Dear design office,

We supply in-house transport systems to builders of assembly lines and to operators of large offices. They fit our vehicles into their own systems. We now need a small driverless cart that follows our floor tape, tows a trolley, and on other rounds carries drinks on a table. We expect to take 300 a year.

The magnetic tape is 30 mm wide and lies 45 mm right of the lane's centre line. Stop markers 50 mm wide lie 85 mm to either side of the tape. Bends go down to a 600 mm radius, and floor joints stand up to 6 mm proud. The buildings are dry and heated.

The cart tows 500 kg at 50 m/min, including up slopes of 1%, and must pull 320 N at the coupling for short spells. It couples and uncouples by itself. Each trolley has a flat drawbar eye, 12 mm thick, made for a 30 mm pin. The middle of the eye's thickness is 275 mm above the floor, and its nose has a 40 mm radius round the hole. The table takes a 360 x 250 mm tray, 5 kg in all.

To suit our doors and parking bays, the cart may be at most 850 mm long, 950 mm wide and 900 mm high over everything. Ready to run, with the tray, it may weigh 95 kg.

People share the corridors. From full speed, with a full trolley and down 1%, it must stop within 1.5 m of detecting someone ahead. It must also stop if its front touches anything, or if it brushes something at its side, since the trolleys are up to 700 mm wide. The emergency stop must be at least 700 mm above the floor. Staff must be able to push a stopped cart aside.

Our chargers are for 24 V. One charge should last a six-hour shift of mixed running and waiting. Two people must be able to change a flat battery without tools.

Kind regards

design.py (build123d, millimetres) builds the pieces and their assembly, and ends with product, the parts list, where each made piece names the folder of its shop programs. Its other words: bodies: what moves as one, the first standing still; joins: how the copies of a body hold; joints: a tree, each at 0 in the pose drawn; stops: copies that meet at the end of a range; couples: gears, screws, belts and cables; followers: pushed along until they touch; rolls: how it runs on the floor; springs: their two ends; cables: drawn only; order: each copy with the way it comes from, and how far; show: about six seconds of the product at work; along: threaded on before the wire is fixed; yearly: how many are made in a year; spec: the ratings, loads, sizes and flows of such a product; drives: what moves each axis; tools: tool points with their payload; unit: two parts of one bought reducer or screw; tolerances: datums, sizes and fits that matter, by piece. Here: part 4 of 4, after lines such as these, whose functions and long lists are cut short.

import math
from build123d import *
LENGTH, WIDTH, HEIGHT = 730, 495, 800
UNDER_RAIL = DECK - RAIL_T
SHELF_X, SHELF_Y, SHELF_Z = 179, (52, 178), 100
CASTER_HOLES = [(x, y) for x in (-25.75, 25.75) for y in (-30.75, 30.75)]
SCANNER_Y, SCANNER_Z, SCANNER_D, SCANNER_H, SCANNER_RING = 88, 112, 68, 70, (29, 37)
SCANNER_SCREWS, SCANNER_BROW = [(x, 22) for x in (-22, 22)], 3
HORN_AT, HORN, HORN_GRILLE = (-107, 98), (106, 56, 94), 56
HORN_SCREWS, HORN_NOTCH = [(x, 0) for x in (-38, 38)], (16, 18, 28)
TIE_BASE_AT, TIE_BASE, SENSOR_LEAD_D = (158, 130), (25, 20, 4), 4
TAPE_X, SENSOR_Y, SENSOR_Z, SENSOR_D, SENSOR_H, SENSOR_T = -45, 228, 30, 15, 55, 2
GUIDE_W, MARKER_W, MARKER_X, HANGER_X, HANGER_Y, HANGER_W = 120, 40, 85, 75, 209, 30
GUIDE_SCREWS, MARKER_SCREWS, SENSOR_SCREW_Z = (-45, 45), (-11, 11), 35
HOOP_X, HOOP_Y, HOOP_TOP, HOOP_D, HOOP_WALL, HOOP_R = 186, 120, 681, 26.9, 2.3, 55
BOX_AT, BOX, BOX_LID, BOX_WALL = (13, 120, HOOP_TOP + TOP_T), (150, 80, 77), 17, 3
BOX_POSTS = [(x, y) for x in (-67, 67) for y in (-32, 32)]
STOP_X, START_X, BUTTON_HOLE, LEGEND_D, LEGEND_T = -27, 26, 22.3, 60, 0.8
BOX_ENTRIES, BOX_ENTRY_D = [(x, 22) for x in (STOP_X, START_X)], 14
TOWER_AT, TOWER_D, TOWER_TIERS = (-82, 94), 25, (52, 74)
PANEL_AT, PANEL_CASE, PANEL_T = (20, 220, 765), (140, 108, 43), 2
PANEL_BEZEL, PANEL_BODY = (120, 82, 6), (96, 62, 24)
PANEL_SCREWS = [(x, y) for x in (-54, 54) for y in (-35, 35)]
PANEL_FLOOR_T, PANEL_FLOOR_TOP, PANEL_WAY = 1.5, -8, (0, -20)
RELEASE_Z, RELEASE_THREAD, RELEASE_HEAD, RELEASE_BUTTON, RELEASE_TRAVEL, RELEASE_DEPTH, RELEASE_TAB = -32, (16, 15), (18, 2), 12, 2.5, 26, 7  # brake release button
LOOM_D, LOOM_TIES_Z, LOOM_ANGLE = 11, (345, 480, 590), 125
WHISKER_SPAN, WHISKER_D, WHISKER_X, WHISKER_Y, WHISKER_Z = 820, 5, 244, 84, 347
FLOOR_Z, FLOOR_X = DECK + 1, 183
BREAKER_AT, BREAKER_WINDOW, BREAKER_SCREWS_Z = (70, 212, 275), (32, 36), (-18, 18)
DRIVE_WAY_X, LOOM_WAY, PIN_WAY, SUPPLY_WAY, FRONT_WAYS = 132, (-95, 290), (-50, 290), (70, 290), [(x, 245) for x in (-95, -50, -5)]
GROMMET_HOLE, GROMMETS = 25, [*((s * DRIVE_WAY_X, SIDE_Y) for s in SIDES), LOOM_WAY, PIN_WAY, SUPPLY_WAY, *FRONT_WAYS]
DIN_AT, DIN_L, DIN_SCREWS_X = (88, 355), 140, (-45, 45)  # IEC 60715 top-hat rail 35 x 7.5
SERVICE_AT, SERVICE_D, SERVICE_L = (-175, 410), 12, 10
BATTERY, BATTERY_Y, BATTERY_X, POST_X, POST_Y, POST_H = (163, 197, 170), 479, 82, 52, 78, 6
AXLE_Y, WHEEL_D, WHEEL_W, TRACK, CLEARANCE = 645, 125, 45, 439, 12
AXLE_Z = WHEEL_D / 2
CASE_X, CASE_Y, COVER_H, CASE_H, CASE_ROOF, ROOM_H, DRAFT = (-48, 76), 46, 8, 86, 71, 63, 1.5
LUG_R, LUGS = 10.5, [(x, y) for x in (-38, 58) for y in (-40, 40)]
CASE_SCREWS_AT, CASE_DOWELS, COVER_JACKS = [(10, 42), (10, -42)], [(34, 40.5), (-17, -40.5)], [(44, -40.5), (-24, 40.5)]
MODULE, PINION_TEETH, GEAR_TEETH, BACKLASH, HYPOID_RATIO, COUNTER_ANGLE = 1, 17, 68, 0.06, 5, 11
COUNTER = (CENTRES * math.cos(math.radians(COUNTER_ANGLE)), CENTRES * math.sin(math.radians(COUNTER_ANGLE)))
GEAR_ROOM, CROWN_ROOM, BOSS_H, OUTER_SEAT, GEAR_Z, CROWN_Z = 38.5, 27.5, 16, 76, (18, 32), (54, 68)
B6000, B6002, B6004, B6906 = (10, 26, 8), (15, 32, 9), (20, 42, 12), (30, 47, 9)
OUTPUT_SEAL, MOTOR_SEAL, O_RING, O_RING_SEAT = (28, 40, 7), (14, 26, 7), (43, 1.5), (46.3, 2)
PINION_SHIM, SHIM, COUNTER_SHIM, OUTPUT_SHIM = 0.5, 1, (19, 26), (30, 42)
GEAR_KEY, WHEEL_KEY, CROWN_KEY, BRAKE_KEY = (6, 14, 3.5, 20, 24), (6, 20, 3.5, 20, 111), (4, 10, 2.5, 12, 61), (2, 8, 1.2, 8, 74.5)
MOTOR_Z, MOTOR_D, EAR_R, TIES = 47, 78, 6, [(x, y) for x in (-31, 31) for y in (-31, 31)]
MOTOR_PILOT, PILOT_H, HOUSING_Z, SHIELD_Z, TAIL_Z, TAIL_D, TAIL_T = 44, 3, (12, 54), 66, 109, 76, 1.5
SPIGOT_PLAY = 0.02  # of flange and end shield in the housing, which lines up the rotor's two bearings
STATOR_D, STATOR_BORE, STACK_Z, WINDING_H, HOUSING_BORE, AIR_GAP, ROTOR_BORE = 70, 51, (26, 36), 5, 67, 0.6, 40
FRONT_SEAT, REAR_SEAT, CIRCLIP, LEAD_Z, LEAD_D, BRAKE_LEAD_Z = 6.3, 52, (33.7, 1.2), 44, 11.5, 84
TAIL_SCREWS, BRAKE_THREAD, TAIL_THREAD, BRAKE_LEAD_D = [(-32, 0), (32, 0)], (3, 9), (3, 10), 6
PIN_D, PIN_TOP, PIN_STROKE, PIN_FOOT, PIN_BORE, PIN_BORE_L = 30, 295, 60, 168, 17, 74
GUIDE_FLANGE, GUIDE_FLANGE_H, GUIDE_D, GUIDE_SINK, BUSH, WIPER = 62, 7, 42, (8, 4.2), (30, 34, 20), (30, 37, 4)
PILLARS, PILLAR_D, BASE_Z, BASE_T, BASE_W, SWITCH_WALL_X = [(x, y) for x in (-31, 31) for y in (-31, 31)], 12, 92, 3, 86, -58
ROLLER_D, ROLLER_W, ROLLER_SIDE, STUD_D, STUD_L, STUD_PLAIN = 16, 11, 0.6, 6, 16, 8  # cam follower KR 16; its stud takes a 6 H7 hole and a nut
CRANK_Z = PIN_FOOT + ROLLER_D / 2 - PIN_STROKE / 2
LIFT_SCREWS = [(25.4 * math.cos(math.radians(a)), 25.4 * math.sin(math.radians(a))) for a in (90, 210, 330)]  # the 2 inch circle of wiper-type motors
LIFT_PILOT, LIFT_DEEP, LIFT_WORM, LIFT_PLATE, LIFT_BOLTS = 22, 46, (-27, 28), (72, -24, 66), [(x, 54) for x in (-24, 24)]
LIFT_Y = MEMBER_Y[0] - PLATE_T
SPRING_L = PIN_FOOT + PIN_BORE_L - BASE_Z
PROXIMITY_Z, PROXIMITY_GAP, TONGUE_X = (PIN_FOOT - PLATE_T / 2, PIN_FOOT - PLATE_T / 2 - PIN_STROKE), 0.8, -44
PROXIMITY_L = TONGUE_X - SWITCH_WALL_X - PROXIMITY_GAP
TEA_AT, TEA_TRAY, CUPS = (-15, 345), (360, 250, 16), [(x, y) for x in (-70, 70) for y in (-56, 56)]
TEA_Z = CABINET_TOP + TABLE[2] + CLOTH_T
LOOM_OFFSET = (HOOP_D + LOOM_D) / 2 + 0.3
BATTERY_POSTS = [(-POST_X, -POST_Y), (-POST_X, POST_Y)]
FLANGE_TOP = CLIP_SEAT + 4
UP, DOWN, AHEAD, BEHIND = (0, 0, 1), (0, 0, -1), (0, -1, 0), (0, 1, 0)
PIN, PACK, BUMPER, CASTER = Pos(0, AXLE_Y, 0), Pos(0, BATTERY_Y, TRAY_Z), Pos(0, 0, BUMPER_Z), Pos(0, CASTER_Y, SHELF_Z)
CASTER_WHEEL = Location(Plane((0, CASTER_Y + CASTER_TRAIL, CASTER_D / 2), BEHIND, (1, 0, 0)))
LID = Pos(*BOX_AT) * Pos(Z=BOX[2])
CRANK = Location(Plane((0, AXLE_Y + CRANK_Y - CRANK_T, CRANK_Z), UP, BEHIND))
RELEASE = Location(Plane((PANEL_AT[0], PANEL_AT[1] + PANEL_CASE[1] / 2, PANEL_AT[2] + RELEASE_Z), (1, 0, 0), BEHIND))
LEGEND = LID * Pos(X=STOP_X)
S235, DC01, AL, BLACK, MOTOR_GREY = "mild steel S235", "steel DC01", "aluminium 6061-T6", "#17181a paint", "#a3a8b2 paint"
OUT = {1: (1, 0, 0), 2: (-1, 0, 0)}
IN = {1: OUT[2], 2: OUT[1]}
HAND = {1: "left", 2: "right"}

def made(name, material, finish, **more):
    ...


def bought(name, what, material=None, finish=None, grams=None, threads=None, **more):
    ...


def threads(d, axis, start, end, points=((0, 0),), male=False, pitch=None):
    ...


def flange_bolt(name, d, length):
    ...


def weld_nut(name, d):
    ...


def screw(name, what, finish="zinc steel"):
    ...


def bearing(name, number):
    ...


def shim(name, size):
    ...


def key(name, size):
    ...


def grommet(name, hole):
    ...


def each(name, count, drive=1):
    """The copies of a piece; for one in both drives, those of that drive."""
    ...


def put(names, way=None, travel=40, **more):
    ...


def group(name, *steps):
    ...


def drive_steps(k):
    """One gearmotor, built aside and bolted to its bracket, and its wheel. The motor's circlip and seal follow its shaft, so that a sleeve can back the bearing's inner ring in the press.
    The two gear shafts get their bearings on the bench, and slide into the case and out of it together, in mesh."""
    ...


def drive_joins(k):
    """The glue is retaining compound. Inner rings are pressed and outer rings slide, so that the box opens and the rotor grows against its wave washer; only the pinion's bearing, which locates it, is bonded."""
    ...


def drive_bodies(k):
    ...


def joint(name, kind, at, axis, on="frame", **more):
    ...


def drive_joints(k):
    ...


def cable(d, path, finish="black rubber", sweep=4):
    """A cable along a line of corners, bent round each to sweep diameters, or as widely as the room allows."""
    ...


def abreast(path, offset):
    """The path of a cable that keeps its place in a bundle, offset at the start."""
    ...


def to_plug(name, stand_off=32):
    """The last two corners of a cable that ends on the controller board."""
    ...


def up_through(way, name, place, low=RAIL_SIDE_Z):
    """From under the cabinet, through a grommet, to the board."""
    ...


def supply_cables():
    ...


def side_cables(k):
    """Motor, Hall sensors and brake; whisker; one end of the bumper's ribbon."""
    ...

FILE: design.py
def loom_cables():
    """Five cables side by side up the right leg of the hoop."""
    x, y, _ = (Pos(-HOOP_X, HOOP_Y) * Rot(Z=LOOM_ANGLE) * Pos(X=LOOM_OFFSET)).position
    entry_y, terminals = BOX_AT[1] + BOX_ENTRIES[0][1], BOX_AT[2] + BOX[2] - 46
    trunk = [(*LOOM_WAY, FLOOR_Z + 40), (*LOOM_WAY, 172), (-140, 189, 172), (-140, 189, 250), (x, y, 300), (x, y, 640), (x + 34, y + 7, 668), (-115, entry_y, 662)]
    button = lambda u, low: [(BOX_AT[0] + u, *p) for p in ((entry_y, low), (entry_y, 697), (BOX_AT[1], terminals - 10), (BOX_AT[1], terminals))]
    in_case = lambda u, *levels: [(PANEL_AT[0] + PANEL_WAY[0] + u, PANEL_AT[1] + PANEL_WAY[1], PANEL_AT[2] + z) for z in levels]
    ends = {"panel": [(-20, entry_y + 10, 655), *in_case(2.1, -75, -PANEL_BODY[2])], "stop": button(STOP_X, 660), "start": button(START_X, 648),
            "tower": [(TOWER_AT[0], entry_y - 10, 646), (*TOWER_AT, 646), (*TOWER_AT, BOX_AT[2] - 12)],
            "release": [(-50, entry_y + 30, 676), *in_case(-2.1, -65, RELEASE_Z - 13.2, RELEASE_Z), (RELEASE * Pos(-2.1, 0, -RELEASE_DEPTH - RELEASE_TAB)).position]}
    places = [(Rot(Z=225 - 360 * k / len(ends)) * Pos(X=(LOOM_D - 4) / 2)).position for k in range(len(ends))]
    return [cable(4, [*to_plug(name)[::-1], *abreast(trunk, place), *end], sweep=7) for (name, end), place in zip(ends.items(), places)]


def sensor_cables():
    right, middle, _ = FRONT_WAYS
    face, z, switch_x = SENSOR_Y - SENSOR_T - SENSOR_D, SENSOR_Z + SENSOR_H - 12, SWITCH_WALL_X - 18
    floor = lambda x, top: [(x, face, z), (x, face - 20, z), (x, face - 20, top)]
    wall = (SHELF_X + TIE_BASE[2] + SENSOR_LEAD_D / 2 + 0.2, TIE_BASE_AT[0])
    return [cable(5, [(0, SCANNER_Y + SCANNER_D / 2, 175), (0, 185, 175), *up_through(middle, "scanner", (-5, -1), 175)]),
            cable(4, [(HORN_AT[0], HORN_AT[1] + HORN[1] / 2, 180), (HORN_AT[0], 185, 180), *up_through(right, "horn", (4, -4), 188)]),
            cable(4, [*floor(TAPE_X, 198), *up_through(middle, "guide", (2, -4), 198)], "grey rubber"),
            cable(SENSOR_LEAD_D, [*floor(TAPE_X + MARKER_X + 12, 0)[:2], (*wall, z), (*wall, 184), (wall[0], 225, 184), *up_through(middle, "left marker", (4, 4), 184)]),
            cable(4, [*floor(TAPE_X - MARKER_X - 12, 155), *up_through(right, "right marker", (4, 4), 155)], "grey rubber"),
            cable(5, [(0, LIFT_Y - LIFT_DEEP, CRANK_Z + 20), (0, 495, CRANK_Z + 20), (-20, 440, 208), *up_through(PIN_WAY, "pin motor", (3, -3), 208)]),
            *(cable(3, [(switch_x, AXLE_Y, level), (switch_x - 14, AXLE_Y, level), (switch_x - 14, 540, level), (PIN_WAY[0] + place[0], 440, 208), *up_through(PIN_WAY, name, place, 208)], "grey rubber")
              for name, level, place in zip(("pin up", "pin down"), PROXIMITY_Z, ((-4, 2), (2, 4))))]


MOTOR = "frameless brushless torque motor 70 x 10, bore 40, 0.75 N m, 24 V 200 W, Hall sensors"
HYPOID = "hypoid reducer set 5:1, lapped pinion and crown wheel 48"
BRAKE = "spring-applied brake 1 N m, 24 V 9 W, bore 8, 56 x 32, flange, two release threads"
CASTER_UNIT = "swivel castor 75 x 25, urethane on nylon, 100 high, 30 trail, plate 77 x 67, 75 kg"
SCANNER = "infrared obstacle scanner 24 V 6 W, 3 m, three zones, each with an output that conducts while it is clear"
STOP, START = "emergency stop button 22 mm, 37 mm head, twist release, 3 NC of 2 A", "industrial push button 22 mm, momentary, guarded, 2 NO"
TOWER, TOUCH = "signal tower 25 mm, LED, 24 V 2 W", "touch panel 3.4 inch, 24 V 4 W, RS-232C"
LIMIT = {k: f"rotary limit switch 24 V 3 A, 2 NC, spring return, 90 degrees each way, rod lever, {HAND[k]} hand" for k in HAND}
LIFT_MOTOR = "wiper-type worm gear motor 24 V 2.4 A, 30 rpm, 8 N m, 12 mm shaft with flat, park switch, with leads"
RELEASE_UNIT, WHEEL_BEARING = "panel push button 16 mm, momentary, flush, 3 A", "deep groove ball bearing 6906, 30 x 47 x 9, 7.3 kN"
SPIGOT_FACE = (0, (STATOR_D + MOTOR_D) / 4)  # on the joint faces of flange, housing and end shield
FLANGE_SPIGOT, SHIELD_SPIGOT = [0, (HOUSING_BORE - SPIGOT_PLAY) / 2, FLANGE_TOP - 2], [0, (STATOR_D - SPIGOT_PLAY) / 2, HOUSING_Z[1] - 1]
STATOR_SEAT = [0, STATOR_D / 2, STACK_Z[1]]
WHEEL_TORQUE, WHEEL_PEAK, TOP_SPEED, DRAWBAR = 10, 16, 50000 / 60, 320  # N m, N m, mm/s, N

product = {
    "name": "Tow Type, indoor delivery cart robot",
    "yearly": 300,
    "pieces": {  # screws go in with medium thread lock, except at the battery posts, at the table and in the brass inserts of bought plastic cases
        **made("Rail left", S235, BLACK), **made("Rail right", S235, BLACK), **made("Rail cap", "TPE", "#b4b6b8 plastic"),

        **made("Front shelf", S235, BLACK), **made("Cross member", S235, BLACK), **made("Drive bracket", S235, BLACK), **made("Rear web", S235, BLACK),
        **weld_nut("Weld nut", 10), **weld_nut("Bed nut", 8), **weld_nut("Arm nut", 6), **flange_bolt("Front frame bolt", 10, 25), **flange_bolt("Rear frame bolt", 10, 20),

        **made("Bumper arm left", S235, BLACK), **made("Bumper arm right", S235, BLACK), **screw("Arm screw", "ISO7380 M6x16"),
        **bought("Arm tie", "push-mount cable tie 4.8 x 100, 5.5 hole", "PA6", "white plastic", 1), **bought("Rail tie", "push-mount cable tie 4.8 x 150, 5.5 hole", "PA6", "white plastic", 1.4),
        **bought("Lead bush", "rubber cable sleeve 3.2 x 6.7 x 9", "rubber", "black rubber"), **bought("Bumper lead plug", "keyed two-pole in-line connector, sealed, plug and socket", "PA6", "white plastic", 7),
        **made("Bumper carrier", "aluminium 6063-T6", "#737d8a paint"), **made("Bumper strip", "rubber EPDM", "#737d8a rubber"), **made("Bumper cap", "rubber EPDM", "#737d8a rubber"),
        **bought("Bumper ribbon switch", "pressure-sensitive ribbon switch 24 V, four-wire, self-adhesive, 480 long", "PVC", "yellow plastic", 40), **flange_bolt("Bumper bolt", 5, 10),

        **bought("Caster plate", CASTER_UNIT, "zinc steel", "zinc steel", 153), **bought("Caster fork", CASTER_UNIT, "zinc steel", "zinc steel", 194),
        **bought("Caster wheel", CASTER_UNIT, "PA6", "#d8d8d2 plastic", 50), **bought("Caster tread", CASTER_UNIT, "polyurethane", "#9a8a62 plastic", 37),
        **screw("Caster bolt", "ISO7380 M8x20"), **screw("Caster nut", "ISO7040 M8"),
        **made("Scanner bracket", S235, BLACK), **screw("Scanner screw", "ISO7380 M4x12"), **screw("Scanner bracket bolt", "ISO7380 M4x8"),
        **bought("Scanner", SCANNER, "PC", "#101012 plastic", 480, threads(4, "y", SCANNER_D / 2, SCANNER_D / 2 - 9, SCANNER_SCREWS)),
        **bought("Scanner window shade", SCANNER, "ABS", "#f08a28 plastic", 10),
        **bought("Melody horn", "melody horn 24 V 4 W, 90 dB", "ABS", "#41474e plastic", 380, threads(5, "z", 0, 9, HORN_SCREWS)), **flange_bolt("Horn bolt", 5, 12),
        **made("Sensor bracket", "stainless steel 304", "stainless steel"), **screw("Sensor bracket bolt", "ISO7380 M4x6"), **screw("Sensor screw", "ISO7380 M4x10"),
        **bought("Guide sensor", "magnetic guide sensor 24 V 1 W, Hall array, for 30 mm tape, with tape-present output and branch inputs", "ABS", "#2a2e36 plastic", 190, threads(4, "y", 0, -10, [(x, SENSOR_SCREW_Z) for x in GUIDE_SCREWS])),
        **bought("Marker sensor", "magnetic marker sensor 24 V 0.4 W, north and south", "ABS", "#2a2e36 plastic", 60, threads(4, "y", 0, -10, [(x, SENSOR_SCREW_Z) for x in MARKER_SCREWS])),
        **bought("Tie base", "self-adhesive cable tie base 25 x 20, with tie", "PA6", "white plastic", 2),

        **made("Hoop", S235, BLACK), **made("Hoop foot left", S235, BLACK), **made("Hoop foot right", S235, BLACK), **made("Gusset", S235, BLACK), **made("Top plate", S235, BLACK),
        **bought("Control box", "push-button enclosure base 150 x 80 x 60, IP65", "PC", "#d5d0c8 plastic", 130, threads(4, "z", BOX[2] - BOX_LID, BOX[2] - BOX_LID - 14, BOX_POSTS)),
        **bought("Control box lid", "push-button enclosure lid 150 x 80, two 22 mm holes", "PC", "#d5d0c8 plastic", 65), **screw("Box screw", "ISO7380 M4x8"), **screw("Lid screw", "ISO4762 M4x25"),
        **bought("Emergency stop body", STOP, "PA6", "black plastic", 42, threads(22, "z", -0.5, -14, male=True, pitch=1.5)), **bought("Emergency stop button", STOP, "PA6", "#e0262c plastic", 14),
        **bought("Start button body", START, "PA6", "black plastic", 36, threads(22, "z", -0.5, -14, male=True, pitch=1.5)), **bought("Start button", START, "PA6", "#16a05a plastic", 4),
        **bought("Stop legend plate", "emergency stop legend plate, round, 60 across, for a 22 mm hole", "PVC", "#f6c814 plastic", 3),
        **bought("Button nut", "panel nut M22 x 1.5", "PA6", "grey plastic", 4, threads(22, "z", 0, 6, pitch=1.5)),
        **bought("Signal tower", TOWER, "ABS", "#d4d6d8 plastic", 45, threads(14, "z", -0.5, -12, male=True, pitch=1)), **bought("Tower amber lens", TOWER, "PC", "#ffb41e plastic", 8),
        **bought("Tower clear lens", TOWER, "PC", "#eceef0 plastic", 14), **bought("Tower nut", "lock nut M14 x 1, 19 across, 5 thick", "steel", "zinc steel", 6, threads(14, "z", 0, 5, pitch=1)),
        **made("Panel case", DC01, BLACK), **screw("Panel screw", "ISO7380 M3x6"), **screw("Panel case screw", "ISO7380 M4x6"),
        **made("Panel floor", DC01, BLACK), **screw("Panel nut", "CLINCH M5"), **flange_bolt("Panel bolt", 5, 8), **grommet("Panel grommet", BOX_ENTRY_D),
        **bought("Touch panel", TOUCH, "ABS", "#b9bcbe plastic", 170, threads(3, "z", 0, 5, PANEL_SCREWS)), **bought("Touch panel glass", TOUCH, "glass", "#6f8f7c plastic", 12),
        **bought("Brake release switch", RELEASE_UNIT, "stainless steel 304", "stainless steel", 13.7, threads(RELEASE_THREAD[0], "z", 0, -RELEASE_THREAD[1], male=True, pitch=1)),
        **bought("Brake release button", RELEASE_UNIT, "stainless steel 304", "stainless steel", 2.3),
        **bought("Brake release nut", "panel nut M16 x 1, 18 across, 3 thick", "brass", "nickel", 2.4, threads(RELEASE_THREAD[0], "z", 0, 3, pitch=1)),
        **bought("Loom tie", "cable tie 4.8 x 200, black", "PA6", "black plastic", 1.3, flexible=True),

        **made("Whisker bracket left", S235, BLACK), **made("Whisker bracket right", S235, BLACK), **screw("Whisker bracket screw", "ISO7380 M4x8"), **screw("Switch screw", "ISO7380 M4x25"),
        **{name: words for k in HAND for name, words in {
            **bought(f"Whisker switch {HAND[k]}", LIMIT[k], "zinc alloy", "#b8b8bc paint", 130),
            **bought(f"Whisker lever {HAND[k]}", LIMIT[k], "zinc alloy", "#f0f0f0 paint", 25, threads(4, "z", 6, WHISKER_D / 2, [(10, 0)]))}.items()},
        **made("Whisker", "acetal (POM)", "white plastic"), **screw("Whisker set screw", "ISO4026 M4x6"),

        **made("Cabinet side", DC01, BLACK), **made("Cabinet back", DC01, BLACK), **made("Cabinet cover", DC01, BLACK),
        **flange_bolt("Cabinet bolt", 5, 8), **flange_bolt("Back bolt", 5, 8), **flange_bolt("Cover bolt", 5, 8),
        **screw("Back nut", "CLINCH M5"), **screw("Cover nut", "CLINCH M5"), **screw("Table nut", "CLINCH M5"), **screw("Handle nut", "CLINCH M5"), **screw("Mounting rail nut", "CLINCH M4"), **screw("Post nut", "CLINCH M5"),
        **bought("Motor driver", "brushless motor driver 24 V, 13 A rated, 30 A peak, Hall inputs, adjustable current limits, two 24 V enable inputs, brakes the motor when either drops", "aluminium", "#8c9096 paint", 560),
        **bought("Driver standoff", "STANDOFF M4x6"), **screw("Driver screw with thread lock", "ISO7380 M4x16"),
        **bought("Main breaker", "hydraulic-magnetic circuit breaker and main switch 32 V DC 30 A", "PBT", "#55585c plastic", 65, threads(3, "y", 0, 6, [(0, z) for z in BREAKER_SCREWS_Z])),
        **screw("Breaker screw", "ISO7380 M3x6"), **made("Controller board", "FR4", "green"), **bought("Board standoff", "STANDOFF M3x8"), **screw("Board screw", "ISO7380 M3x6"),
        **bought("Mounting rail", f"top-hat rail TH 35-7.5, {DIN_L} long", "steel", "zinc steel"), **screw("Mounting rail screw", "ISO7380 M4x6"),
        **bought("End clamp", "screw end clamp for TH 35 rail, 6 wide, rail clip", "PA6", "#8a8d90 plastic", 9),
        **bought("Contactor", "DC contactor 60 A, coil 24 V 3 W with suppressor, NC mirror contact 2 A, rail clip", "PA6", "#3c4046 plastic", 230),
        **bought("Safety relay", "safety relay 24 V 2 W, two channels with cross-fault check, for contacts and four-wire edges, manual reset, 2 NO at once, 2 NO after 2 s and a signal contact, rail clip", "PA6", "#e8c020 plastic", 190),
        **bought("Control fuse", "fuse holder with fuse 10 x 38, 6 A, rail clip", "PA6", "#d8d8d4 plastic", 60),
        **bought("Terminal block", "two-pole distribution terminal block 6 mm2, 60 A, rail clip", "PA6", "#8a8d90 plastic", 70),
        **bought("Grommet", f"rubber sleeve grommet for a {GROMMET_HOLE} mm hole", "rubber", "black rubber", flexible=True),
        **bought("Grommet tie", "cable tie 4.8 x 100, black", "PA6", "black plastic", 0.7, flexible=True),
        **grommet("Box grommet", BOX_ENTRY_D), **grommet("Motor grommet", LEAD_D), **grommet("Brake grommet", BRAKE_LEAD_D),
        **bought("Battery socket", "two-pole battery connector 50 A, keyed, fixed half", "PC", "#a9abad plastic", 40), **screw("Socket screw", "ISO4762 M3x20"),
        **bought("Service socket", "keyed three-pole panel socket M12 x 1, for RS-232C", "brass", "nickel", 8, threads(SERVICE_D, "z", -0.5, -SERVICE_L, male=True, pitch=1)),
        **bought("Service nut", "lock nut M12 x 1, 15 across, 3 thick", "brass", "nickel", 2, threads(SERVICE_D, "z", 0, 3, pitch=1)),
        **bought("Battery plug", "two-pole battery connector 50 A, keyed, free half", "PC", "#a9abad plastic", 40),

        **made("Battery bed", S235, BLACK), **made("Tray stop", S235, BLACK), **flange_bolt("Bed bolt", 8, 20), **made("Battery tray", DC01, BLACK), **made("Battery handle", S235, BLACK),
        **made("Socket post", S235, BLACK), **flange_bolt("Post bolt", 5, 10),
        **bought("Tray loop", "carrying strap of 25 mm polyester webbing, steel-capped ends, 216 between its two 5.5 mm holes, for 50 kg", "fabric", "#17181a fabric", 30),
        **screw("Handle screw", "ISO7380 M5x8"), **flange_bolt("Terminal bolt", 6, 12), **bought("Cable lug", "insulated ring terminal 6 mm2, M6", "copper", "tin", 5),
        **bought("Terminal boot", "insulating boot for an 18 mm battery post", "rubber", "red rubber", 4, flexible=True),
        **bought("Battery pad", "self-adhesive EPDM foam strip 120 x 25 x 5", "foam", "black rubber", 2),
        **bought("Battery fuse", "in-line fuse holder with bolt-down fuse 50 A, 32 V", "PA6", "black plastic", 35),
        **bought("Battery", "sealed lead-acid battery 12 V 32 Ah, 197 x 163 x 170", "ABS", "#33373d plastic", 14000, threads(6, "z", BATTERY[2] + POST_H, BATTERY[2] + POST_H - 14, BATTERY_POSTS)),

        **made("Gear case", "aluminium A356", MOTOR_GREY), **made("Gear cover", AL, MOTOR_GREY), **bought("Cover dowel", "ISO2338 4x12"),
        **screw("Gear cover screw", "ISO4762 M4x12"), **screw("Gearbox bolt", "ISO7380 M8x25"),
        **made("Output shaft", "alloy steel 42CrMo4", "steel"), **made("Output gear", "case-hardening steel 16MnCr5", "steel"), **made("Countershaft", "case-hardening steel 16MnCr5", "steel"),
        **key("Gear key", GEAR_KEY), **key("Crown key", CROWN_KEY), **key("Wheel key", WHEEL_KEY), **key("Brake key", BRAKE_KEY),
        **bearing("Cover bearing", 6004), **bearing("Counter bearing", 6000), **bearing("Pinion bearing", 6002), **bearing("Tail bearing", 6000),
        **bought("Wheel bearing inner", WHEEL_BEARING, "bearing steel 100Cr6", "steel", 14), **bought("Wheel bearing outer", WHEEL_BEARING, "bearing steel 100Cr6", "steel", 35),
        **made("Pinion shim", "stainless steel 304", "stainless steel"), **shim("Counter shim", COUNTER_SHIM), **shim("Output shim", OUTPUT_SHIM),
        **bought("Tail wave washer", "wave spring washer for bearing 6000, 25.6 x 21.4 x 0.3, 40 N", "spring steel", "bright steel", 0.365, flexible=True),
        **bought("Output seal", "rotary shaft seal 28 x 40 x 7, type A, nbr", "rubber", "black rubber", 10), **bought("Motor seal", "rotary shaft seal 14 x 26 x 7, type A, nbr", "rubber", "black rubber", 5),
        **bought("Crown wheel", HYPOID, "hardened steel", "steel", 105), **bought("Hypoid pinion", HYPOID, "hardened steel", "steel", 15),
        **made("Wheel hub", "steel C45", "blackened steel"), **made("Tyre", "rubber NBR", "#6b7448 rubber"),
        **made("Wheel washer", S235, "zinc steel"), **flange_bolt("Wheel bolt with thread lock", 8, 20),
        **bought("Flange O-ring", "ORING {}x{}".format(*O_RING)), **made("Motor flange", AL, MOTOR_GREY), **made("Motor housing", "aluminium 6063-T6", MOTOR_GREY), **made("End shield", AL, MOTOR_GREY), **screw("Tie screw", "ISO4762 M5x75"),
        **bought("Motor stator", MOTOR, "laminated silicon steel", "steel", 89), **bought("Motor windings", MOTOR, "copper, potted", "copper", 103),
        **bought("Hall encoder board", MOTOR, "glass-epoxy board", "green", 3), **bought("Motor rotor", MOTOR, "steel ring with neodymium magnets", "nickel", 72),
        **made("Rotor shaft", "steel C45", "steel"), **bought("Pinion pin", "slotted spring pin ISO 8752 3 x 12, heavy duty", "spring steel", "oiled spring steel", 0.45, flexible=True),
        **bought("Bearing circlip", "bore circlip DIN 472 32 x 1.2, groove 33.7 x 1.3", "spring steel", "blackened spring steel", 2.3, flexible=True),
        **bought("Pinion circlip", "shaft circlip DIN 471 15 x 1, groove 14.3 x 1.1", "spring steel", "blackened spring steel", 0.718, flexible=True),
        **bought("Brake clip", "shaft circlip DIN 471 8 x 0.8, groove 7.6 x 0.9", "spring steel", "blackened spring steel", 0.2, flexible=True),
        **bought("Brake", BRAKE, S235, "zinc steel", 355), **bought("Brake disc", BRAKE, "steel hub, aluminium disc with linings", "black linings", 25), **screw("Brake screw with thread lock", "ISO4762 M3x40"),
        **made("Brake cover", "aluminium 1050-H14", MOTOR_GREY), **screw("Brake cover screw", "ISO4762 M3x50"),

        **made("Tow pin", "steel C45", "chrome"), **made("Pin guide", "free-cutting steel 11SMnPb30", "zinc steel"), **made("Pin shoe", S235, "zinc steel"), **made("Pin base", S235, "zinc steel"), **made("Pin motor plate", S235, "zinc steel"),
        **made("Pillar", "free-cutting steel 11SMnPb30", "zinc steel"), **made("Spring rod", "free-cutting steel 11SMnPb30", "zinc steel"), **made("Pin spring", "spring steel", "steel"), **made("Crank", S235, "zinc steel"),
        **bought("Pin bush", "wrapped composite bush 30 x 34 x 20", "mild steel strip with sintered bronze and PTFE lining", "tin-plated steel", 30), **screw("Guide screw", "ISO4762 M4x8", "blackened steel"), **screw("Shoe screw", "ISO4762 M3x10"), **flange_bolt("Pillar bolt", 6, 12),
        **bought("Pin motor", LIFT_MOTOR, "aluminium and steel", "#3a3d42 paint", 1150, threads(6, "y", 0, -10, LIFT_SCREWS)), **bought("Pin motor shaft", LIFT_MOTOR, "steel", "steel", 48),
        **screw("Pin motor screw with thread lock", "ISO7380 M6x12"), **flange_bolt("Motor plate bolt", 6, 12), **screw("Crank set screw", "ISO4026 M6x8"),
        **bought("Crank roller", "needle cam follower KR 16, 16 x 11, stud 6 x 16 with 8 of M6 thread", "hardened steel", "steel", 19, threads(STUD_D, "z", -STUD_PLAIN, -STUD_L, male=True)),
        **screw("Roller nut with thread lock", "ISO4035 M6"), **bought("Pin wiper", "press-in rod wiper {} x {} x {}, nbr".format(*WIPER), "rubber", "black rubber", 2.5),
        **bought("Pin end switch", "inductive proximity switch M8 x 1, 24 V, 2 mm", "brass", "nickel", 15, threads(8, "z", 0, -PROXIMITY_L, male=True, pitch=1)),

        **made("Table board", "plywood", "#c9cfd6 paint"), **made("Cloth", "fabric", "#b02a1e fabric"), **made("Face card", "card", "#c2ecd2 paint"), **made("Front card", "card", "#fff03c paint"),
        **bought("Table thumb screw", "knurled thumb screw M5 x 16, with collar, head 20 x 11.5", "stainless steel 303", "stainless steel", 17, threads(5, "z", 0, -16, male=True)),
        **bought("Tea tray", "serving tray 360 x 250", "melamine", "#1c2050 plastic", 420, prop=True), **bought("Saucer", "wooden tea saucer 110", "cherry", "walnut", 35, prop=True),
        **bought("Cup", "porcelain tea cup 88", "porcelain", "#d4e8ec paint", 110, prop=True),
    },
    "bodies": {
        "frame": ["Cross member-1"], **drive_bodies(1), **drive_bodies(2),
        "caster swivel": ["Caster fork-1"], "caster wheel": ["Caster wheel-1", "Caster tread-1"],
        "tow pin": ["Tow pin-1", "Pin shoe-1", *each("Shoe screw", 4)], "pin crank": ["Crank-1", "Pin motor shaft-1", "Crank set screw-1", "Crank roller-1", "Roller nut with thread lock-1"],
        "stop button": ["Emergency stop button-1"], "start button": ["Start button-1"], "brake release": ["Brake release button-1"],
    },
    "joins": [
        *drive_joins(1), *drive_joins(2),
        # Seals, wrapped bushes, dowels and self-clinching parts are sold oversize for their holes. MIG fillet welds; the nuts are projection welded.
        *([bracket, other, "weld"] for bracket in each("Drive bracket", 2) for other in ("Cross member-1", "Rear web-1")),
        *([nut, holder, "weld"] for k, holder in ((1, "Front shelf-1"), (2, "Cross member-1")) for nut in each("Weld nut", 4, k)),
        *([nut, f"{holder} {HAND[k]}-1", "weld"] for k in HAND for name, holder in (("Bed nut", "Rail"), ("Arm nut", "Bumper arm")) for nut in each(name, 2, k)),
        *([f"Hoop foot {HAND[k]}-1", other, "weld"] for k in HAND for other in ("Hoop-1", *each("Gusset", 4, k))),
        *([piece, "Hoop-1", "weld"] for piece in ("Top plate-1", *each("Gusset", 8))),
        *([cap, f"Rail {HAND[k % 2 + 1]}-1", "press"] for k, cap in enumerate(each("Rail cap", 4))),
        *([piece, "Bumper carrier-1", "glue"] for piece in ("Bumper ribbon switch-1", *each("Bumper cap", 2))),
        *([tie, "Hoop-1", "tie"] for tie in each("Loom tie", 3)), *([*pair, "tie"] for pair in zip(each("Grommet tie", len(GROMMETS)), each("Grommet", len(GROMMETS)))),
        *([tie, f"{holder} {HAND[k]}-1", "snap"] for k in HAND for name, holder in (("Arm tie", "Bumper arm"), ("Rail tie", "Rail")) for tie in each(name, 2, k)),
        *([nut, f"Cabinet side-{k}", "press"] for k in HAND for nut in (*each("Back nut", 2, k), f"Cover nut-{k}", f"Table nut-{k}", *each("Driver standoff", 4, k))),
        *([nut, holder, "press"] for name, count, holder in (("Handle nut", 8, "Battery tray-1"), ("Post nut", 2, "Battery bed-1"), ("Panel nut", 4, "Panel floor-1")) for nut in each(name, count)),
        *([piece, "Cabinet back-1", "press"] for piece in (*each("Board standoff", 6), *each("Mounting rail nut", 2), *each("Grommet", len(GROMMETS)))),
        *([device, "Mounting rail-1", "clamp"] for device in ("Contactor-1", "Safety relay-1", "Control fuse-1", "Terminal block-1", *each("End clamp", 2))),
        *([piece, "Pin guide-1", "press"] for piece in (*each("Pin bush", 2), "Pin wiper-1")), *([bush, "Bumper carrier-1", "press"] for bush in each("Lead bush", 2)),
        ["Battery plug-1", "Battery socket-1", "press"],  # its sprung contacts latch over those of the socket
        *([foam, "Battery tray-1", "glue"] for foam in each("Battery pad", 4)), *([boot, f"Battery-{k}", "press"] for k in HAND for boot in each("Terminal boot", 2, k)),
        ["Battery fuse-1", "Battery-1", "rests"],
        ["Battery tray-1", "Battery bed-1", "rests"], *([battery, "Battery tray-1", "rests"] for battery in each("Battery", 2)),
        ["Cloth-1", "Table board-1", "rests"], ["Tea tray-1", "Cloth-1", "rests"],
        *([saucer, "Tea tray-1", "rests"] for saucer in each("Saucer", 4)), *([cup, saucer, "rests"] for cup, saucer in zip(each("Cup", 4), each("Saucer", 4))),
        ["Caster tread-1", "Caster wheel-1", "glue"], ["Touch panel glass-1", "Touch panel-1", "glue"],  # both bonded as sold
        ["Face card-1", "Control box-1", "glue"], ["Front card-1", "Cabinet cover-1", "glue"], ["Tie base-1", "Front shelf-1", "glue"],
    ],
    "joints": [
        *drive_joints(1), *drive_joints(2),
        joint("caster swivel", "hinge", CASTER.position, UP), joint("caster wheel", "hinge", CASTER_WHEEL.position, OUT[1], on="caster swivel"),
        joint("pin crank", "hinge", CRANK.position, BEHIND), joint("tow pin", "slide", (0, AXLE_Y, UNDER_RAIL), UP, range=[-PIN_STROKE, 0]),
        joint("stop button", "slide", LEGEND.position, DOWN, range=[0, 5]), joint("start button", "slide", (LID * Pos(X=START_X)).position, DOWN, range=[0, 4]),
        joint("brake release", "slide", RELEASE.position, AHEAD, range=[0, RELEASE_TRAVEL]),
    ],
    "stops": [{"joint": "tow pin", "at": 0, "between": ["Pin shoe-1", "Pin guide-1"]}],
    "couples": [couple for k in HAND for couple in (
        {"follows": f"{HAND[k]} countershaft", "drive": f"{HAND[k]} wheel", "ratio": -GEAR_TEETH / PINION_TEETH, "between": [f"Countershaft-{k}", f"Output gear-{k}"]},
        {"follows": f"{HAND[k]} rotor", "drive": f"{HAND[k]} countershaft", "ratio": -OUT[k][0] * HYPOID_RATIO, "between": [f"Hypoid pinion-{k}", f"Crown wheel-{k}"], "unit": True})],
    "followers": [{"joint": "tow pin", "between": ["Pin shoe-1", "Crank roller-1"], "toward": 1}],
    "springs": [{"copy": "Pin spring-1", "from": ["frame", [0, AXLE_Y, BASE_Z]], "to": ["tow pin", [0, AXLE_Y, BASE_Z + SPRING_L]]}],
    "rolls": {"along": AHEAD, "wheels": [["left wheel", "Tyre-1"], ["right wheel", "Tyre-2"], ["caster wheel", "Caster tread-1"]]},
    # The drivers' limit of 20 A holds the peak to 16 N m: the caster would lift at 20.
    "drives": [*({"joint": f"{HAND[k]} wheel", "by": [f"Motor stator-{k}", f"Motor rotor-{k}"], "rated": WHEEL_TORQUE, "peak": WHEEL_PEAK, "speed": round(math.degrees(TOP_SPEED / AXLE_Z)), "brake": True} for k in HAND),
               {"joint": "pin crank", "by": ["Pin motor-1", "Pin motor shaft-1"], "rated": 8, "peak": 9.5, "speed": 180}],
    "tools": [{"on": "Table board-1", "at": [*TEA_AT, TEA_Z], "payload_kg": 5}],  # the tea service; the 500 kg that it tows stand on their own wheels
    # Rails: 24 V 32 Ah from the two blocks in series, by the pack's 50 A fuse, the 50 A plug and the 30 A breaker, in 6 mm2; the frame carries no current.
    #   Drive rail, 24 V, 9 A towing and 28 A for a second: contactor, terminal block, 2 x 2.5 mm2 to each driver (13 A, limited to 20).
    #   Control rail, 24 V, 2 A and 5 A while the pin moves: 6 A fuse, 1 mm2 to the board, whose converter gives 5 V 0.5 A to the processor.
    #   The pack charges where it stands: its plug goes from the socket to the charger's, so the cart can't drive off meanwhile.
    # Each driver feeds its motor (3 x 2.5 mm2) and reads its Hall sensors; the board gives it run, speed, direction and two enables of 24 V, and it brakes when either drops.
    # The board reads guide (offset, tape present), markers, scanner, start, the pin's ends and its motor's park switch, chooses the guide's branch, talks RS-232C to the panel
    #   and the service socket, and switches horn, tower, both brakes (0.4 A each) and pin motor (both ways, limited to 2.9 A). A watchdog resets a hung processor, which stops the cart.
    # Latching stop: two channels pass over the board to the safety relay, each by one contact of each whisker and of the stop button, and one line of the bumper's ribbon.
    #   It drops both enables, each by a contact of its own, and the pin motor's supply at once; after 2 s, the contactor and the brakes' supply.
    #   The start button resets it through the contactor's mirror contact, so a welded contactor bars the start.
    # Self-resetting stop: the scanner's outer zone, 2.9 m, slows the cart. Its two inner zones are set alike, and the output of each holds a force-guided relay in one enable.
    #   The processor reads both relays' NC contacts: it sets the brakes at standstill, goes on 2 s after the way is clear, and stays stopped if the two have disagreed.
    # The drivers brake with 6 N m a wheel, under the 6.7 at which the tyres skid. After 0.2 s for scanner and relay, these 192 N and 1% of drag stop the 583 kg train
    #   (601 with the rotors) from 0.83 m/s in 1.0 m, and in 1.25 m down 1%. So at full speed the inner zones reach 1.5 m past the bumper's nose, 1.59 m from the scanner.
    # The release button behind the touch panel lifts the brakes for pushing, and only while it is held. It is fed through the mirror contact and the stop button's third contact:
    #   it is dead while the drives have power, and the stop button overrides it.
    "cables": [*supply_cables(), *side_cables(1), *side_cables(2), *loom_cables(), *sensor_cables()],
    "order": [
        put("Cross member-1"), put(each("Weld nut", 4, 2), DOWN), put(each("Drive bracket", 2), DOWN, 50), put("Rear web-1", BEHIND, 30),
        *drive_steps(1), *drive_steps(2),
        group("pin guide", put("Pin guide-1"), put("Pin bush-1", DOWN, 30), put("Pin bush-2", UP, 30), put("Pin wiper-1", UP, 10)), put("@pin guide", UP, 65), put(each("Guide screw", 4), UP, 15),
        group("pin", put("Tow pin-1"), put("Pin shoe-1", DOWN, 15), put(each("Shoe screw", 4), DOWN, 15)),
        put(each("Pillar", 4), DOWN, 20), put(each("Pillar bolt", 4), UP, 20), put("@pin", DOWN, 140),
        group("pin base", put("Pin base-1"), put("Spring rod-1", UP), put("Pillar bolt-9", DOWN, 20), put("Pin spring-1", UP, 100), put(each("Pin end switch", 2), IN[1], 20)),
        put("@pin base", DOWN, 160), put(each("Pillar bolt", 4, 2), DOWN, 20),
        group("crank", put("Crank-1"), put("Crank roller-1", BEHIND, 20), put("Roller nut with thread lock-1", AHEAD, 10)),
        group("pin drive", put("Pin motor plate-1"), put(["Pin motor-1", "Pin motor shaft-1"], AHEAD, 35), put(each("Pin motor screw with thread lock", 3), BEHIND, 15),
              put("@crank", BEHIND, 20), put("Crank set screw-1", IN[1], 15)),
        put("@pin drive", AHEAD, 60), put(each("Motor plate bolt", 2), AHEAD, 20),
        *(step for k in HAND for step in (group(f"rail {k}", put(f"Rail {HAND[k]}-1"), put(each("Bed nut", 2, k), DOWN, 15)), put(f"@rail {k}", UP, 60))),
        put(each("Rear frame bolt", 4), UP),
        group("scanner", put("Scanner bracket-1"), put(["Scanner-1", "Scanner window shade-1"], AHEAD, 80), put(each("Scanner screw", 2), BEHIND, 15)),
        group("floor sensors", put("Sensor bracket-1"), put(["Guide sensor-1", *each("Marker sensor", 2)], AHEAD), put(each("Sensor screw", 6), BEHIND, 15)),
        group("shelf", put("Front shelf-1"), put(each("Weld nut", 4), DOWN, 20), put(["Caster plate-1", "Caster fork-1", "Caster wheel-1", "Caster tread-1"], DOWN), put(each("Caster bolt", 4), UP, 25),
              *(put(nut, path=[[0, 0, -14.5], [math.copysign(60, x), 0, 0]]) for nut, (x, _) in zip(each("Caster nut", 4), CASTER_HOLES)),
              put("@scanner", UP), put(each("Scanner bracket bolt", 4), UP, 20), put("Melody horn-1", UP), put(each("Horn bolt", 2), DOWN, 20),
              put("@floor sensors", BEHIND, 50), put(each("Sensor bracket bolt", 2), UP, 20), put("Tie base-1", OUT[1], 15)),
        put("@shelf", DOWN, 60),
        group("hoop", put("Hoop-1"), put(["Hoop foot left-1", "Hoop foot right-1"], DOWN, 60),
              *(put(gusset, path=[[10 * v for v in way], [0, 0, 70]]) for gusset, way in zip(each("Gusset", 8), 2 * [OUT[1], BEHIND, IN[1], AHEAD])), put("Top plate-1", UP)),
        put("@hoop", UP), put(each("Front frame bolt", 4), UP), put(each("Rail cap", 2), AHEAD), put(each("Rail cap", 2, 2), BEHIND),
        *(step for k in HAND for step in (
            group(f"arm {k}", put(f"Bumper arm {HAND[k]}-1"), put(each("Arm nut", 2, k), IN[k], 10)), put(f"@arm {k}", DOWN, 50), put(each("Arm screw", 2, k), OUT[k], 20))),
        *(put([*each("Arm tie", 2, k), *each("Rail tie", 2, k), f"Bumper lead plug-{k}"], IN[k], 12) for k in HAND),
        group("bumper", put("Bumper carrier-1"), put(each("Lead bush", 2), BEHIND, 15), put("Bumper ribbon switch-1", AHEAD, 20),
              put("Bumper strip-1", OUT[1], WIDTH), *(put(f"Bumper cap-{k}", OUT[k], 15) for k in HAND)),
        put("@bumper", AHEAD), put(each("Bumper bolt", 2), BEHIND, 20),
        *(step for k in HAND for step in (
            group(f"whisker {k}", put(f"Whisker bracket {HAND[k]}-1"), put([f"Whisker switch {HAND[k]}-1", f"Whisker lever {HAND[k]}-1"], UP), put(each("Switch screw", 2, k), UP),
                  put(f"Whisker-{k}", OUT[k]), put(f"Whisker set screw-{k}", UP, 15)),
            put(f"@whisker {k}", AHEAD, 60), put(each("Whisker bracket screw", 2, k), AHEAD, 15),
            group(f"cabinet side {k}", put(f"Cabinet side-{k}"), put(each("Back nut", 2, k), AHEAD, 10), put([f"Cover nut-{k}", f"Table nut-{k}"], DOWN, 10),
                  put(each("Driver standoff", 4, k), OUT[k], 10), put(f"Motor driver-{k}", IN[k]), put(each("Driver screw with thread lock", 4, k), IN[k], 50)),
            put(f"@cabinet side {k}", UP), put(each("Cabinet bolt", 2, k), UP, 20))),
        group("cabinet back", put("Cabinet back-1"), put(each("Board standoff", 6) + each("Mounting rail nut", 2), BEHIND, 15), put(each("Grommet", len(GROMMETS)), UP, 15),
              put("Mounting rail-1", AHEAD, 20), put(each("Mounting rail screw", 2), AHEAD, 20),
              *(put(device, OUT[1], 170) for device in ("End clamp-1", "Safety relay-1", "Contactor-1", "Control fuse-1", "Terminal block-1", "End clamp-2")),  # they also clip on singly from the front
              put("Controller board-1", AHEAD, 20), put(each("Board screw", 6), AHEAD, 15), put("Main breaker-1", BEHIND, 15), put(each("Breaker screw", 2), AHEAD, 15),
              put("Service socket-1", BEHIND, 20), put("Service nut-1", AHEAD, 15)),
        put("@cabinet back", BEHIND, 170), put(each("Back bolt", 4), BEHIND, 20), put(each("Grommet tie", len(GROMMETS)), in_place="tied"),
        group("bed", put("Battery bed-1"), put(each("Post nut", 2), BEHIND, 10), put("Socket post-1", AHEAD, 25), put(each("Post bolt", 2), AHEAD, 15),
              put("Battery socket-1", BEHIND, 20), put(each("Socket screw", 2), BEHIND, 30)),
        put("@bed", UP, 215), put(each("Tray stop", 2), UP), put(each("Bed bolt", 4), UP, 25),
        group("battery pack", put("Battery tray-1"), put(each("Handle nut", 2), AHEAD, 10), put(each("Handle nut", 2, 2), BEHIND, 10),
              *(put(each("Handle nut", 2, k + 2), IN[k], 10) for k in HAND),
              put(each("Battery pad", 2), AHEAD, 10), put(each("Battery pad", 2, 2), BEHIND, 10), put(each("Battery", 2), UP, 100),
              put(each("Cable lug", 4), UP, 15), put(each("Terminal bolt", 4), UP, 20), put(each("Terminal boot", 4), UP, 20), put("Battery fuse-1", UP, 15),
              put("Battery handle-1", UP, 170), put(each("Handle screw", 2), BEHIND, 15), put(each("Handle screw", 2, 2), AHEAD, 15),
              *(step for k in HAND for step in (put(f"Tray loop-{k}", OUT[k], 15), put(each("Handle screw", 2, k + 2), OUT[k], 15)))),
        put("Cabinet cover-1", UP, 215), put(each("Cover bolt", 2), UP, 20), put("@battery pack", UP, 215), put("Battery plug-1", UP, 30),
        group("panel", put("Panel case-1"), put(["Brake release switch-1", "Brake release button-1"], BEHIND), put("Brake release nut-1", AHEAD, 35),
              put(["Touch panel-1", "Touch panel glass-1"], UP), put(each("Panel screw", 4), DOWN, 45)),
        put("@panel", BEHIND), put(each("Panel case screw", 2), BEHIND, 20),
        group("panel floor", put("Panel floor-1"), *(put(each("Panel nut", 2, k), IN[k], 10) for k in HAND), put("Panel grommet-1", DOWN, 10)),
        put("@panel floor", DOWN), *(put(each("Panel bolt", 2, k), OUT[k], 15) for k in HAND), put("Control box-1", UP), put(each("Box screw", 4), UP, 70), put(each("Box grommet", 2), DOWN, 15),
        group("lid", put("Control box lid-1"), put("Stop legend plate-1", UP, 10), put(["Emergency stop body-1", "Emergency stop button-1"], UP, 55), put(["Start button body-1", "Start button-1"], UP, 55), put(each("Button nut", 2), DOWN, 55)),
        put("@lid", UP, 50), put(each("Lid screw", 4), UP, 30), put(["Signal tower-1", "Tower amber lens-1", "Tower clear lens-1"], UP, 25), put("Tower nut-1", DOWN, 20),
        put(each("Loom tie", 3), in_place="tied"), put("Face card-1", AHEAD, 20), put("Front card-1", AHEAD, 20),
        put("Table board-1", UP, 30), put(each("Table thumb screw", 2), UP, 35), put("Cloth-1", UP, 60), put("Tea tray-1", UP, 30), put(each("Saucer", 4), UP, 30), put(each("Cup", 4), UP, 30),
    ],
    "show": [{"move": {"start button": 4}, "seconds": 0.3}, {"light": True, "seconds": 0.2}, {"move": {"start button": 0, "pin crank": 180}, "seconds": 1}, {"move": {"roll": 600}, "seconds": 1.5},
             {"move": {"pin crank": 360}, "seconds": 1}, {"move": {"roll": 1100, "caster swivel": 20}, "seconds": 1.2},
             {"move": {"roll": 1200, "caster swivel": 0, "left whisker": 35, "right whisker": -35}, "seconds": 0.6}, {"move": {"stop button": 5, "left whisker": 0, "right whisker": 0}, "seconds": 0.5}],

    "tolerances": {
        "Gear case": {"general": "ISO 2768-mK", "datums": [[LUGS[0][0] + 7, LUGS[0][1], COVER_H], [0, 0, OUTER_SEAT - 1]],
                      "features": [*({"at": [*p, COVER_H + 3], "size": "H7", "position": 0.02} for p in CASE_DOWELS),
                                   *({"at": [*p, OUTER_SEAT - 4], "size": "H7", "position": 0.03, "ra": 1.6} for p in ((0, 0), COUNTER)),
                                   {"at": [CASE_X[1] - 3.5, 0, MOTOR_Z], "d": MOTOR_PILOT, "size": "H7", "position": 0.05}, {"at": [CASE_X[1], 0, MOTOR_Z - 30], "place": 0.1},
                                   {"at": [*COUNTER, OUTER_SEAT + SHIM], "place": 0.1}, {"at": [0, B6906[1] / 2 - 2, OUTER_SEAT], "place": 0.1}]},
        "Gear cover": {"general": "ISO 2768-mK", "datums": [[LUGS[0][0] + 7, LUGS[0][1], COVER_H], [0, 0, BOSS_H - 4]],
                       "features": [*({"at": [*p, COVER_H / 2], "size": "H7", "position": 0.02} for p in CASE_DOWELS),
                                    *({"at": [*p, BOSS_H - 4], "size": "H7", "position": 0.03, "ra": 1.6} for p in ((0, 0), COUNTER))]},
        "Motor flange": {"general": "ISO 2768-mK", "datums": [[*SPIGOT_FACE, HOUSING_Z[0]], FLANGE_SPIGOT], "features": [{"at": FLANGE_SPIGOT, "size": "h7"}]},
        "Motor housing": {"general": "ISO 2768-mK", "datums": [[*SPIGOT_FACE, HOUSING_Z[1]], STATOR_SEAT],
                          "features": [{"at": STATOR_SEAT, "size": "H7"}, {"at": [0, HOUSING_BORE / 2, FLANGE_TOP - 2], "size": "H7", "position": 0.03}]},
        "End shield": {"general": "ISO 2768-mK", "datums": [[*SPIGOT_FACE, HOUSING_Z[1]], SHIELD_SPIGOT], "features": [{"at": SHIELD_SPIGOT, "size": "h7"}]}},
    "spec": {"grams": 83000,
             "size": [WHISKER_SPAN, LENGTH, HEIGHT], "volts": 24, "watts": 90, "run_hours": 6,  # mean draw and running time are estimates
             "loads": [{"on": "Tow pin-1", "newtons": DRAWBAR, "way": BEHIND, "at": [0, AXLE_Y, PIN_TOP - 20]}]},
}
